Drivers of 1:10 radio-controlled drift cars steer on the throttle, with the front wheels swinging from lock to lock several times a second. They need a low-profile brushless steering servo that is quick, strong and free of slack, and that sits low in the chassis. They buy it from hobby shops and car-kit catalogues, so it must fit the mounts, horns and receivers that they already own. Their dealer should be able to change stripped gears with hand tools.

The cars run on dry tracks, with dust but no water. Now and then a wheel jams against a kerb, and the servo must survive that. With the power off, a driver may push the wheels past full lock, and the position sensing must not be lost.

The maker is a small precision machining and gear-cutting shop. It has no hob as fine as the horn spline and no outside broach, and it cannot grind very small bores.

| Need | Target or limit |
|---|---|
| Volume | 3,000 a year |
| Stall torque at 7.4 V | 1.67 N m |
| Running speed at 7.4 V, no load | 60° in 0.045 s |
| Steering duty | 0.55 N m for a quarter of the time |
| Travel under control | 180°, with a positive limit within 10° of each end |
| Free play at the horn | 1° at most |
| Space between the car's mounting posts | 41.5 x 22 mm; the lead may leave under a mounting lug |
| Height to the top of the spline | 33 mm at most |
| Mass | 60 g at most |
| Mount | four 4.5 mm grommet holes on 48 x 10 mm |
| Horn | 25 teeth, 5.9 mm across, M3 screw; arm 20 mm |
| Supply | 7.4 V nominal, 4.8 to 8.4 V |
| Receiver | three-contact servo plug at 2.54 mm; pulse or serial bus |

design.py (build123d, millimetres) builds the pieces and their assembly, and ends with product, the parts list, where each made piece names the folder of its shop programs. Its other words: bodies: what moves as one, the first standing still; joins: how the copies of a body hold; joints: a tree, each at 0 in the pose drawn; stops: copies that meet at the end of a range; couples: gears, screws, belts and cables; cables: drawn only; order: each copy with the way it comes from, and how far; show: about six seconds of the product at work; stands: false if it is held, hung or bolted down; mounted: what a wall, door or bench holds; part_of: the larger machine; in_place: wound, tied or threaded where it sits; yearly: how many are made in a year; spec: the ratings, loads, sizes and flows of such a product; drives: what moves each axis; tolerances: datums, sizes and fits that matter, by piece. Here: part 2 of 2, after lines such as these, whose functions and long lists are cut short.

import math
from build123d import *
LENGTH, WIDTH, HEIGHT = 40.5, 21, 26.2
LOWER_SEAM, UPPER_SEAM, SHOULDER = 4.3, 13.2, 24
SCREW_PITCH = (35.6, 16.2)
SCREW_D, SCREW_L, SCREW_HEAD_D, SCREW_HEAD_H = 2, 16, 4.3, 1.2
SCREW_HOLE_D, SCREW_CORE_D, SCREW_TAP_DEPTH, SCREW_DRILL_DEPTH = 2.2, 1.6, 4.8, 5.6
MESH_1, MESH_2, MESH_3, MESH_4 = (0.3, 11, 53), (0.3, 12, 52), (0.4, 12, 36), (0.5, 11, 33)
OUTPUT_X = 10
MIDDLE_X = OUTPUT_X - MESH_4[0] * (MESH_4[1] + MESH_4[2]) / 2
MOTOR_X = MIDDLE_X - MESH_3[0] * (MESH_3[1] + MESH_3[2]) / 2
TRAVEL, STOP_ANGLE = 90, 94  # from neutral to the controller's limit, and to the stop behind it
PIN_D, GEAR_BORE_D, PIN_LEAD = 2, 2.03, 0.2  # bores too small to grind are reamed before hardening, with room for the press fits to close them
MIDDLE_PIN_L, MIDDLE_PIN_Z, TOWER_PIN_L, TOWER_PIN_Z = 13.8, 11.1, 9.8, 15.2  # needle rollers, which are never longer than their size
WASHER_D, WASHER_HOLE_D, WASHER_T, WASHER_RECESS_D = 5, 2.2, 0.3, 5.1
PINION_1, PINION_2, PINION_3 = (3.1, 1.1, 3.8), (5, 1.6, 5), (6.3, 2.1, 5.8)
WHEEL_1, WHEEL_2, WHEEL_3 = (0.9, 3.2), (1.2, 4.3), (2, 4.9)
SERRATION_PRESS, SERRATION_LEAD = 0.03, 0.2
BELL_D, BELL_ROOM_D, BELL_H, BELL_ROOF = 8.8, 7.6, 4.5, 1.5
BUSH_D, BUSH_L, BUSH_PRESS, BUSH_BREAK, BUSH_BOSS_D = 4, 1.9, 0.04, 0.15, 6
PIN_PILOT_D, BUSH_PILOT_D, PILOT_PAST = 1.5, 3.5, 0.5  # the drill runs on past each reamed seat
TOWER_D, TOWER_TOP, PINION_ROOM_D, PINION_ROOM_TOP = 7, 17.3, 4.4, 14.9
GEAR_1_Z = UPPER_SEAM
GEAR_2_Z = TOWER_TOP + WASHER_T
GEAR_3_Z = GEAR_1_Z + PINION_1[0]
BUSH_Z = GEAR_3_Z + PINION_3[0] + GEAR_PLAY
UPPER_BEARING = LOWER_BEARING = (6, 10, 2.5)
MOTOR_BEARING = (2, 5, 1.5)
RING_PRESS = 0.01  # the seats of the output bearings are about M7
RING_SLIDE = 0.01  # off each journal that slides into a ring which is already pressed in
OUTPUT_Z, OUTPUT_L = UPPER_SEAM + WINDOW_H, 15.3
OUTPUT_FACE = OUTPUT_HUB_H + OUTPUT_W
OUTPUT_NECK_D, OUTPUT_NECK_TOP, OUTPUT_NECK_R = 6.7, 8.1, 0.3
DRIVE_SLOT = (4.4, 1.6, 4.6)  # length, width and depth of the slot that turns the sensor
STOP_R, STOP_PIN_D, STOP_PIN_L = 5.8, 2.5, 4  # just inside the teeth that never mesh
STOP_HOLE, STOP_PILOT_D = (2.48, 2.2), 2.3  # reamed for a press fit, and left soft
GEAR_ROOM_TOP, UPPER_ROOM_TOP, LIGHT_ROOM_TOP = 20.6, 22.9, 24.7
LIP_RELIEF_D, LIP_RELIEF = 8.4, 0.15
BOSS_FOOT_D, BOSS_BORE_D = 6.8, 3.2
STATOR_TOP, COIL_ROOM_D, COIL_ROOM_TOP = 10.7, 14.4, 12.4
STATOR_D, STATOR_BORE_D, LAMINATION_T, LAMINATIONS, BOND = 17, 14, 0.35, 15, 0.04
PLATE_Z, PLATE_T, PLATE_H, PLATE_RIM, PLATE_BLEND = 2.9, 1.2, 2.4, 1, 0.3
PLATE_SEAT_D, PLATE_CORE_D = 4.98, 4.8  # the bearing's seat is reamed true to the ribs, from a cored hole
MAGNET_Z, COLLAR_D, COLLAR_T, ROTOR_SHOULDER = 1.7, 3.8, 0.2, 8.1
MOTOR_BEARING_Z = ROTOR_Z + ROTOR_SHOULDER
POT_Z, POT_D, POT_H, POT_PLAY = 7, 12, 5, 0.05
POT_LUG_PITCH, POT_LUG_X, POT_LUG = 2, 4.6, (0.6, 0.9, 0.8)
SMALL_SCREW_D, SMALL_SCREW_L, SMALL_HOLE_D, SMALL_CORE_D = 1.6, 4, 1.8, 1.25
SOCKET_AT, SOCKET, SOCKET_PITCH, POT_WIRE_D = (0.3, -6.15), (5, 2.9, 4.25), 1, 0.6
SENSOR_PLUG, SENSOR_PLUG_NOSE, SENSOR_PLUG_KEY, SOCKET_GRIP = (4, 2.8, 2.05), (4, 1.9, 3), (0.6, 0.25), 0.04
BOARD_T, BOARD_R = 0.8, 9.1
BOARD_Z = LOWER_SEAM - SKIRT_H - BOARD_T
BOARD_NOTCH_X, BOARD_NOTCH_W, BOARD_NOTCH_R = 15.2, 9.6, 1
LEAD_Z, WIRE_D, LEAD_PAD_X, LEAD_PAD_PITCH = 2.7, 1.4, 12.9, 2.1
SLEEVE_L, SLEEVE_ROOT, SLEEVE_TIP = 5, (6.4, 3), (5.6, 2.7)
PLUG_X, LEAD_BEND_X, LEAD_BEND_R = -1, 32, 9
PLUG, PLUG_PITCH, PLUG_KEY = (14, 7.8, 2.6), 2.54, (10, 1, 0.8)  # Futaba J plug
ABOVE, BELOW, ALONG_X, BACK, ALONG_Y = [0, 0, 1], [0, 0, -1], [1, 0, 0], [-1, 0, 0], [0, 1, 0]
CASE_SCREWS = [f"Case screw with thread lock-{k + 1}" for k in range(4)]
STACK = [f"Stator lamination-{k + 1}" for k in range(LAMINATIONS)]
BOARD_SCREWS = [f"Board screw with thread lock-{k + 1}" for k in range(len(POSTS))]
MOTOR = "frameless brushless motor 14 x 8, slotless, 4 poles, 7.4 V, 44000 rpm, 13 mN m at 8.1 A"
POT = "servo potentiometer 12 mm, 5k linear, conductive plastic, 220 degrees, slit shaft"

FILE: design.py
OUTPUT_BEARING = "ball bearing MR106ZZ, narrow, with shields, 6 x 10 x 2.5"


def put(copies, way, travel):
    return {"put": [copies] if isinstance(copies, str) else copies, "from": way, "travel": travel}


def rings(bearing):
    return [f"{bearing} inner ring-1", f"{bearing} outer ring-1"]


def bearing_pieces(bearing, sold_as, grams):
    return {f"{bearing} {ring} ring": {"bought": sold_as, "material": "bearing steel", "finish": "ground steel", "grams": grams * share} for ring, share in (("inner", 0.22), ("outer", 0.78))}


def hard_pin(sold_as, grams):
    return {"bought": sold_as, "material": "hardened steel, 60 HRC", "finish": "ground steel", "grams": grams}


def seat(x, z, d, size, position=0.02):
    """A round seat that runs true with the piece's datums."""
    return {"at": [x, 0, z], "d": d, "size": size, "position": position}


def face(x, z, place=0.02):
    """A face in a chain of lengths that sets an end play."""
    return {"at": [x, 0, z], "place": place}


def held(*features):
    return {"general": "ISO 2768-fH", "features": list(features)}


def pinion_tolerances(pinion, stub_z):
    length, _, stub_d = pinion
    return held(seat(0, stub_z, stub_d, "h6"), seat(0, length / 2, GEAR_BORE_D, [0, 0.018]), face(GEAR_BORE_D / 2 + 1.5 * PIN_LEAD, length))


def lead_wire(k):
    """k = -1, 0, 1: ground, supply, signal. From the board's pad through the strain relief to the plug."""
    on_pad, y, back = BOARD_Z + BOARD_T + WIRE_D / 2, k * WIRE_D, 2 * LEAD_BEND_R
    way = [([LEAD_PAD_X, k * LEAD_PAD_PITCH, on_pad], ALONG_X),
           ([BOARD_NOTCH_X - 0.3, k * (LEAD_PAD_PITCH - 0.2), on_pad], [1, -0.15 * k, 0]),
           ([LENGTH / 2 - 2, y, LEAD_Z], ALONG_X),
           ([LENGTH / 2 + SLEEVE_L, y, LEAD_Z], ALONG_X),
           ([LEAD_BEND_X, y, 1.1 + 0.3 * k], [1, 0, -0.15]),
           ([LEAD_BEND_X + LEAD_BEND_R - y, LEAD_BEND_R, WIRE_D / 2], ALONG_Y),
           ([LEAD_BEND_X, back - y, WIRE_D / 2], BACK),
           ([PLUG_X + 10, back - y, WIRE_D / 2], BACK),
           ([PLUG_X + 1, back - k * PLUG_PITCH, PLUG[2] / 2], BACK),
           ([PLUG_X - 1.5, back - k * PLUG_PITCH, PLUG[2] / 2], BACK)]
    return {"d": WIRE_D, "finish": "black plastic", "through": [["case", point, heading] for point, heading in way]}


def pot_wire(k, colour):
    """From the plug, up in a loop and under the potentiometer to its lug: slack enough to mate it with the board held out."""
    (x, y), top, bend = SOCKET_AT, BOARD_Z + BOARD_T + SOCKET[2] + SENSOR_PLUG[2], 3 * POT_WIRE_D + 0.05
    x, low, turn, lug_z = x + k * SOCKET_PITCH, POT_Z - 2, bend + (1 - k) * SOCKET_PITCH, POT_Z - POT_LUG[2]
    way = [([x, y, top - 1], ABOVE), ([x, y, top], ABOVE), ([x, y + bend, top + bend], ALONG_Y), ([x, y + 2 * bend, top], BELOW),
           ([x, y + 2 * bend, low + bend], BELOW), ([x, y + 3 * bend, low], ALONG_Y), ([x + turn, y + 3 * bend + turn, low], ALONG_X),
           ([OUTPUT_X + POT_LUG_X, -k * POT_LUG_PITCH, lug_z], [1, 0, 0.3])]
    return {"d": POT_WIRE_D, "finish": f"{colour} plastic", "through": [["case", point, heading] for point, heading in way]}


product = {
    "name": "Low-profile brushless servo",
    "yearly": 3000,
    "pieces": {
        "Top case": {"folder": "top_case", "material": "aluminium 6061-T6", "finish": "black anodised",
                     "threads": [{"male": False, "d": SCREW_D, "pitch": 0.4, "from": [p.position.X, p.position.Y, UPPER_SEAM], "to": [p.position.X, p.position.Y, UPPER_SEAM + SCREW_TAP_DEPTH]} for p in GridLocations(*SCREW_PITCH, 2, 2)]},
        "Middle case": {"folder": "middle_case", "material": "aluminium 6061-T6", "finish": "black anodised"},
        "Bottom cover": {"folder": "bottom_cover", "material": "aluminium 6061-T6", "finish": "black anodised"},
        "Output gear": {"folder": "output_gear", "material": "case-hardening steel 16MnCr5", "finish": "nickel"},
        "Pinion 3": {"folder": "pinion_3", "material": "case-hardening steel 16MnCr5", "finish": "steel"},
        "Pinion 2": {"folder": "pinion_2", "material": "case-hardening steel 16MnCr5", "finish": "steel"},
        "Pinion 1": {"folder": "pinion_1", "material": "case-hardening steel 16MnCr5", "finish": "steel"},
        "Gear wheel 3": {"folder": "wheel_3", "material": "case-hardening steel 16MnCr5", "finish": "steel"},
        "Gear wheel 2": {"folder": "wheel_2", "material": "case-hardening steel 16MnCr5", "finish": "steel"},
        "Gear wheel 1": {"folder": "wheel_1", "material": "aluminium 7075-T6", "finish": "aluminium"},
        "Motor pinion": {"folder": "motor_pinion", "material": "brass C360", "finish": "brass"},
        "Pin bush": {"folder": "pin_bush", "material": "brass C360", "finish": "brass"},
        "Rotor shaft": {"folder": "rotor_shaft", "material": "stainless steel 303", "finish": "stainless steel"},
        "Stator lamination": {"folder": "lamination", "material": "electrical steel M270-35A", "finish": "steel"},
        "Motor end plate": {"folder": "end_plate", "material": "PBT-GF30", "finish": "black plastic"},
        "Control board": {"folder": "control_board", "material": "FR4", "finish": "green plastic"},
        "Insulating sheet": {"folder": "insulating_sheet", "material": "PET", "finish": "white plastic"},
        "Strain relief": {"folder": "strain_relief", "material": "TPE", "finish": "black rubber"},
        "Motor stator winding": {"bought": MOTOR, "material": "copper, baked", "finish": "copper", "grams": 2.6},
        "Winding liner": {"bought": "polyimide tape 0.06 x 6.35, class H", "material": "polyimide", "finish": "#c8781e plastic", "grams": 0.02},
        "Motor rotor magnet": {"bought": MOTOR, "material": "neodymium", "finish": "nickel", "grams": 3.2},
        "Potentiometer body": {"bought": POT, "material": "PBT-GF30", "finish": "black plastic", "grams": 0.8},
        "Potentiometer shaft": {"bought": POT, "material": "acetal (POM)", "finish": "white plastic", "grams": 0.1},
        **bearing_pieces("Upper bearing", OUTPUT_BEARING, 0.6),
        **bearing_pieces("Lower bearing", OUTPUT_BEARING, 0.6),
        **bearing_pieces("Deck bearing", "ball bearing 682, 2 x 5 x 1.5", 0.15),
        **bearing_pieces("Flanged bearing", "flanged ball bearing F682, 2 x 5 x 1.5", 0.16),
        "Middle pin": hard_pin(f"needle roller {PIN_D} x {MIDDLE_PIN_L}, DIN 5402-3, G2", 0.34),
        "Tower pin": hard_pin(f"needle roller {PIN_D} x {TOWER_PIN_L}, DIN 5402-3, G2", 0.24),
        "Stop pin": hard_pin(f"hardened dowel pin {STOP_PIN_D} m6 x {STOP_PIN_L}, steel", 0.15),
        "Thrust washer": {"bought": "ptfe washer M2, 2.2 x 5 x 0.3", "material": "ptfe", "finish": "white plastic", "grams": 0.01},
        "Case screw with thread lock": {"bought": "binding head screw M2 x 16, cross recess, JIS B 1111", "material": "steel", "finish": "nickel", "grams": 0.4,
                                        "threads": [{"male": True, "d": SCREW_D, "pitch": 0.4, "from": [0, 0, 0], "to": [0, 0, -SCREW_L]}]},
        "Sensor screw with thread lock": {"bought": "ISO7045 M1.6x4"},
        "Board screw with thread lock": {"bought": "precision screw M1.6 x 4, low pan head 2.8 x 0.8, cross recess, JCIS 10-70", "material": "steel", "finish": "nickel", "grams": 0.08,
                                         "threads": [{"male": True, "d": SMALL_SCREW_D, "pitch": 0.35, "from": [0, 0, 0], "to": [0, 0, -SMALL_SCREW_L]}]},
        "Sensor socket": {"bought": "header JST BM03B-SRSS-TB, 3 ways at 1.0", "material": "PA6", "finish": "white plastic", "grams": 0.07},
        "Sensor plug": {"bought": "plug JST SHR-03V-S, 3 crimp contacts at 1.0", "material": "PBT", "finish": "white plastic", "grams": 0.04},
        "Plug": {"bought": "servo plug Futaba J, 3 gold contacts at 2.54", "material": "PA6", "finish": "black plastic", "grams": 0.5},
    },
    "bodies": {
        "case": ["Middle case-1"],
        "output": ["Output gear-1", "Stop pin-1", "Upper bearing inner ring-1", "Lower bearing outer ring-1", "Potentiometer shaft-1"],
        "gear 3": ["Pinion 3-1", "Gear wheel 3-1"],
        "gear 2": ["Pinion 2-1", "Gear wheel 2-1"],
        "gear 1": ["Pinion 1-1", "Gear wheel 1-1"],
        "rotor": ["Rotor shaft-1", "Motor rotor magnet-1", "Motor pinion-1", "Deck bearing inner ring-1", "Flanged bearing inner ring-1"],
    },
    "joins": [
        *[[f"Gear wheel {k}-1", f"Pinion {k}-1", "press"] for k in (1, 2, 3)],
        ["Stop pin-1", "Output gear-1", "press"],
        ["Lower bearing outer ring-1", "Output gear-1", "press"],
        ["Upper bearing outer ring-1", "Top case-1", "press"],
        ["Pin bush-1", "Top case-1", "press"],
        ["Pin bush-2", "Top case-1", "press"],
        # Both gear pins are a push fit, shut in by their blind seats. The potentiometer is keyed by its tongue, sprung 0.04 a side in the slot.
        ["Motor pinion-1", "Rotor shaft-1", "press"],
        ["Deck bearing inner ring-1", "Rotor shaft-1", "press"],  # a push fit between shoulder and pinion
        ["Motor rotor magnet-1", "Rotor shaft-1", "glue"],
        ["Flanged bearing outer ring-1", "Motor end plate-1", "press"],
        # The laminations are bonded into one pack on a mandrel. All of it is bonded to the bore and to the liner, not only the first
        *[[upper, lower, "glue"] for upper, lower in zip(["Middle case-1", *STACK], STACK)],
        ["Winding liner-1", "Motor stator winding-1", "glue"],
        ["Winding liner-1", STACK[0], "glue"],
        ["Motor stator winding-1", "Motor end plate-1", "glue"],
        ["Motor end plate-1", "Middle case-1", "glue"],
        ["Motor stator winding-1", "Control board-1", "solder"],
        ["Sensor socket-1", "Control board-1", "solder"],
        ["Sensor plug-1", "Sensor socket-1", "press"],
        ["Insulating sheet-1", "Bottom cover-1", "glue"],
    ],
    "joints": [
        {"name": "output", "type": "hinge", "on": "case", "moves": "output", "at": [OUTPUT_X, 0, UPPER_ROOM_TOP], "axis": ABOVE, "range": [-TRAVEL, TRAVEL]},
        {"name": "gear 3", "type": "hinge", "on": "case", "moves": "gear 3", "at": [MIDDLE_X, 0, GEAR_3_Z + PINION_3[0] / 2], "axis": ABOVE},
        {"name": "gear 2", "type": "hinge", "on": "case", "moves": "gear 2", "at": [MOTOR_X, 0, GEAR_2_Z + PINION_2[0] / 2], "axis": ABOVE},
        {"name": "gear 1", "type": "hinge", "on": "case", "moves": "gear 1", "at": [MIDDLE_X, 0, GEAR_1_Z + PINION_1[0] / 2], "axis": ABOVE},
        {"name": "rotor", "type": "hinge", "on": "case", "moves": "rotor", "at": [MOTOR_X, 0, MOTOR_BEARING_Z], "axis": ABOVE},
    ],
    "stops": [{"joint": "output", "at": side * STOP_ANGLE, "between": ["Stop pin-1", "Top case-1"]} for side in (-1, 1)],
    "couples": [
        {"follows": "gear 3", "drive": "output", "ratio": -MESH_4[2] / MESH_4[1], "between": ["Pinion 3-1", "Output gear-1"]},
        {"follows": "gear 2", "drive": "gear 3", "ratio": -MESH_3[2] / MESH_3[1], "between": ["Pinion 2-1", "Gear wheel 3-1"]},
        {"follows": "gear 1", "drive": "gear 2", "ratio": -MESH_2[2] / MESH_2[1], "between": ["Pinion 1-1", "Gear wheel 2-1"]},
        {"follows": "rotor", "drive": "gear 1", "ratio": -MESH_1[2] / MESH_1[1], "between": ["Motor pinion-1", "Gear wheel 1-1"]},
    ],
    "drives": [{"joint": "output", "by": ["Motor stator winding-1", "Motor rotor magnet-1"], "rated": 0.55, "peak": 1.67, "speed": 1333, "brake": False}],
    # Rails: 7.4 V (4.8 to 8.4) from the receiver, 7.5 A at stall, through the lead's two 22 AWG cores to J1 and the shunt R21;
    #   5 V, 20 mA, from the regulator U2 on the control board.
    # Motor: three half bridges (Q1 to Q6); the winding's pins are soldered straight into the board at M1.
    # Rotor position: three Hall latches (U3 to U5) on the board, in the windows of the end plate.
    # Output position: the potentiometer, on three wires and a keyed plug to J2 and the controller's ADC. An open wiper reads 0 V, outside the travel.
    # Overload: a stall heats the winding by 50 K a second. The amplifier U6 gives the shunt's current to the controller's ADC and comparator, which
    #   limit it to 8 A and cut it back to 1.2 A after half a second of stall. The thermistor RT1, at a pin of the winding, follows slow warming.
    # Command: pulse or serial bus on the lead's third core, read by a comparator that feeds timer and UART; the crystal Y1 keeps their clock true.
    # There is no brake, fan or stop button, and no seal: the servo is sold for dry tracks.
    "cables": [*[lead_wire(k) for k in (-1, 0, 1)], pot_wire(-1, "red"), pot_wire(0, "yellow"), pot_wire(1, "green")],
    "order": [
        {"put": ["Middle case-1"]},
        {"group": "stack", "steps": [{"put": [STACK[0]]}, *[put(ring, BELOW, 5) for ring in STACK[1:]]]},
        put("@stack", BELOW, 15),
        put("Thrust washer-1", ABOVE, 8),
        {"group": "gear 1", "steps": [{"put": ["Gear wheel 1-1"]}, put("Pinion 1-1", ABOVE, 5)]},
        put("@gear 1", [0, -1, 0], 22),
        put("Middle pin-1", ABOVE, 12),
        {"group": "rotor", "steps": [{"put": ["Rotor shaft-1"]}, put("Motor rotor magnet-1", BELOW, 10), put(rings("Deck bearing"), ABOVE, 6), put("Motor pinion-1", ABOVE, 5)]},
        # The motor goes in as one: the plate's key clocks the winding's pins, and its flange sets their height, before the glue cures.
        {"group": "motor", "steps": [{"put": ["Motor end plate-1"]}, put(rings("Flanged bearing"), ABOVE, 5), put("Motor stator winding-1", ABOVE, 6),
                                     {"put": ["Winding liner-1"], "in_place": "wound"}, put("@rotor", ABOVE, 12)]},
        put("@motor", BELOW, 16),
        put(["Potentiometer body-1", "Potentiometer shaft-1"], BELOW, 22),
        put("Sensor screw with thread lock-1", BELOW, 12),
        put("Tower pin-1", ABOVE, 10),
        put("Thrust washer-2", ABOVE, 10),
        {"group": "gear 2", "steps": [{"put": ["Gear wheel 2-1"]}, put("Pinion 2-1", ABOVE, 5)]},
        put("@gear 2", ABOVE, 14),
        {"group": "output", "steps": [{"put": ["Output gear-1"]}, put("Stop pin-1", ABOVE, 15), put(rings("Lower bearing"), BELOW, 5)]},
        put("@output", ABOVE, 12),
        {"group": "gear 3", "steps": [{"put": ["Pinion 3-1"]}, put("Gear wheel 3-1", ABOVE, 5)]},
        put("@gear 3", ABOVE, 16),
        {"group": "top", "steps": [{"put": ["Top case-1"]}, put(["Pin bush-1", "Pin bush-2"], BELOW, 14), put(rings("Upper bearing"), BELOW, 14)]},
        put("@top", ABOVE, 20),
        # Plug, lead and strain relief are one harness, which is soldered to the board first and goes in with it
        {"group": "board", "steps": [{"put": ["Control board-1"]}, put("Sensor socket-1", ABOVE, 5), put("Sensor plug-1", ABOVE, 5)]},
        put("@board", BELOW, 12),
        put(BOARD_SCREWS, BELOW, 8),  # before the winding's pins are soldered
        put("Strain relief-1", ALONG_X, 10),
        {"group": "bottom", "steps": [{"put": ["Bottom cover-1"]}, put("Insulating sheet-1", ABOVE, 6)]},
        put("@bottom", BELOW, 8),
        put(CASE_SCREWS, BELOW, 20),
        put("Plug-1", BACK, 10),
    ],
    "tolerances": {
        "Top case": held(seat(OUTPUT_X, UPPER_ROOM_TOP + 1, UPPER_BEARING[1] - RING_PRESS, "H7"), *[seat(x, BUSH_Z + 1, BUSH_D, "H7") for x in (MIDDLE_X, MOTOR_X)],
                         *[face(x + (BUSH_D + BUSH_PILOT_D) / 4, BUSH_Z + BUSH_L, 0.04) for x in (MIDDLE_X, MOTOR_X)],
                         face(OUTPUT_X + (UPPER_BEARING[1] + LIP_RELIEF_D) / 4, UPPER_ROOM_TOP + UPPER_BEARING[2])),
        "Middle case": held(seat(OUTPUT_X, OUTPUT_Z + 1, LOWER_BEARING[0] - RING_SLIDE, "h7"), seat(MIDDLE_X, MIDDLE_PIN_Z + 1, PIN_D, "H7"), seat(MOTOR_X, TOWER_PIN_Z + 1, PIN_D, "H7"),
                            seat(MOTOR_X, MOTOR_BEARING_Z + 1, MOTOR_BEARING[1], "H7"), seat(MOTOR_X, STATOR_TOP - 1, STATOR_D + BOND, "H7"),
                            face(MIDDLE_X + PIN_D, UPPER_SEAM - WASHER_T), face(MOTOR_X + PIN_D, TOWER_TOP), face(OUTPUT_X + (BOSS_FOOT_D + LOWER_BEARING[0]) / 4, OUTPUT_Z)),
        "Output gear": held(seat(0, OUTPUT_NECK_TOP + 1, UPPER_BEARING[0] - RING_SLIDE, "h5", 0.01), seat(0, 1, LOWER_BEARING[1] - RING_PRESS, "H6", 0.01),
                            seat(STOP_R, OUTPUT_FACE - 1, STOP_HOLE[0], "H7", 0.05), face((OUTPUT_NECK_D + UPPER_BEARING[0]) / 4, OUTPUT_NECK_TOP),
                            *[{"at": [0, side * DRIVE_SLOT[1] / 2, DRIVE_SLOT[2] - 1], "place": 0.02} for side in (-1, 1)]),
        "Rotor shaft": held(seat(0, 1, MOTOR_BEARING[0] - RING_SLIDE, "h6"), seat(0, ROTOR_SHOULDER + 1, MOTOR_BEARING[0], "h6")),
        "Motor end plate": held(seat(0, PLATE_T / 2, PLATE_SEAT_D, "H7", 0.04)),
        "Gear wheel 1": held(seat(0, WHEEL_1[0] / 2, PINION_1[2] - SERRATION_PRESS, "H7")),
        "Gear wheel 2": held(seat(0, BELL_H - BELL_ROOF / 2, PINION_2[2] - SERRATION_PRESS, [-0.02, 0.01])),
        "Gear wheel 3": held(seat(0, WHEEL_3[0] / 2, PINION_3[2] - SERRATION_PRESS, [-0.02, 0.01])),
        "Pin bush": held(seat(0, BUSH_L / 2, BUSH_D + BUSH_PRESS, "h6"), face((BUSH_D + GEAR_BORE_D) / 4, BUSH_L)),
        "Pinion 1": pinion_tolerances(PINION_1, PINION_1[1] / 2),
        "Pinion 2": pinion_tolerances(PINION_2, PINION_2[1] / 2),
        "Pinion 3": pinion_tolerances(PINION_3, PINION_3[0] - PINION_3[1] / 2),
    },
    "show": [{"move": {"output": 45}, "seconds": 1}, {"move": {"output": -45}, "seconds": 1.2}, {"move": {"output": TRAVEL}, "seconds": 1.4},
             {"move": {"output": -TRAVEL}, "seconds": 1.6}, {"move": {"output": 0}, "seconds": 1}],
    "stands": False,
    "mounted": ["Top case-1"],
    "part_of": "radio-controlled car",
    "spec": {"grams": 53, "size": [None, None, OUTPUT_Z + OUTPUT_L], "volts": 7.4,
             "loads": [{"joint": "output", "newton_metres": 1.67}]},
}
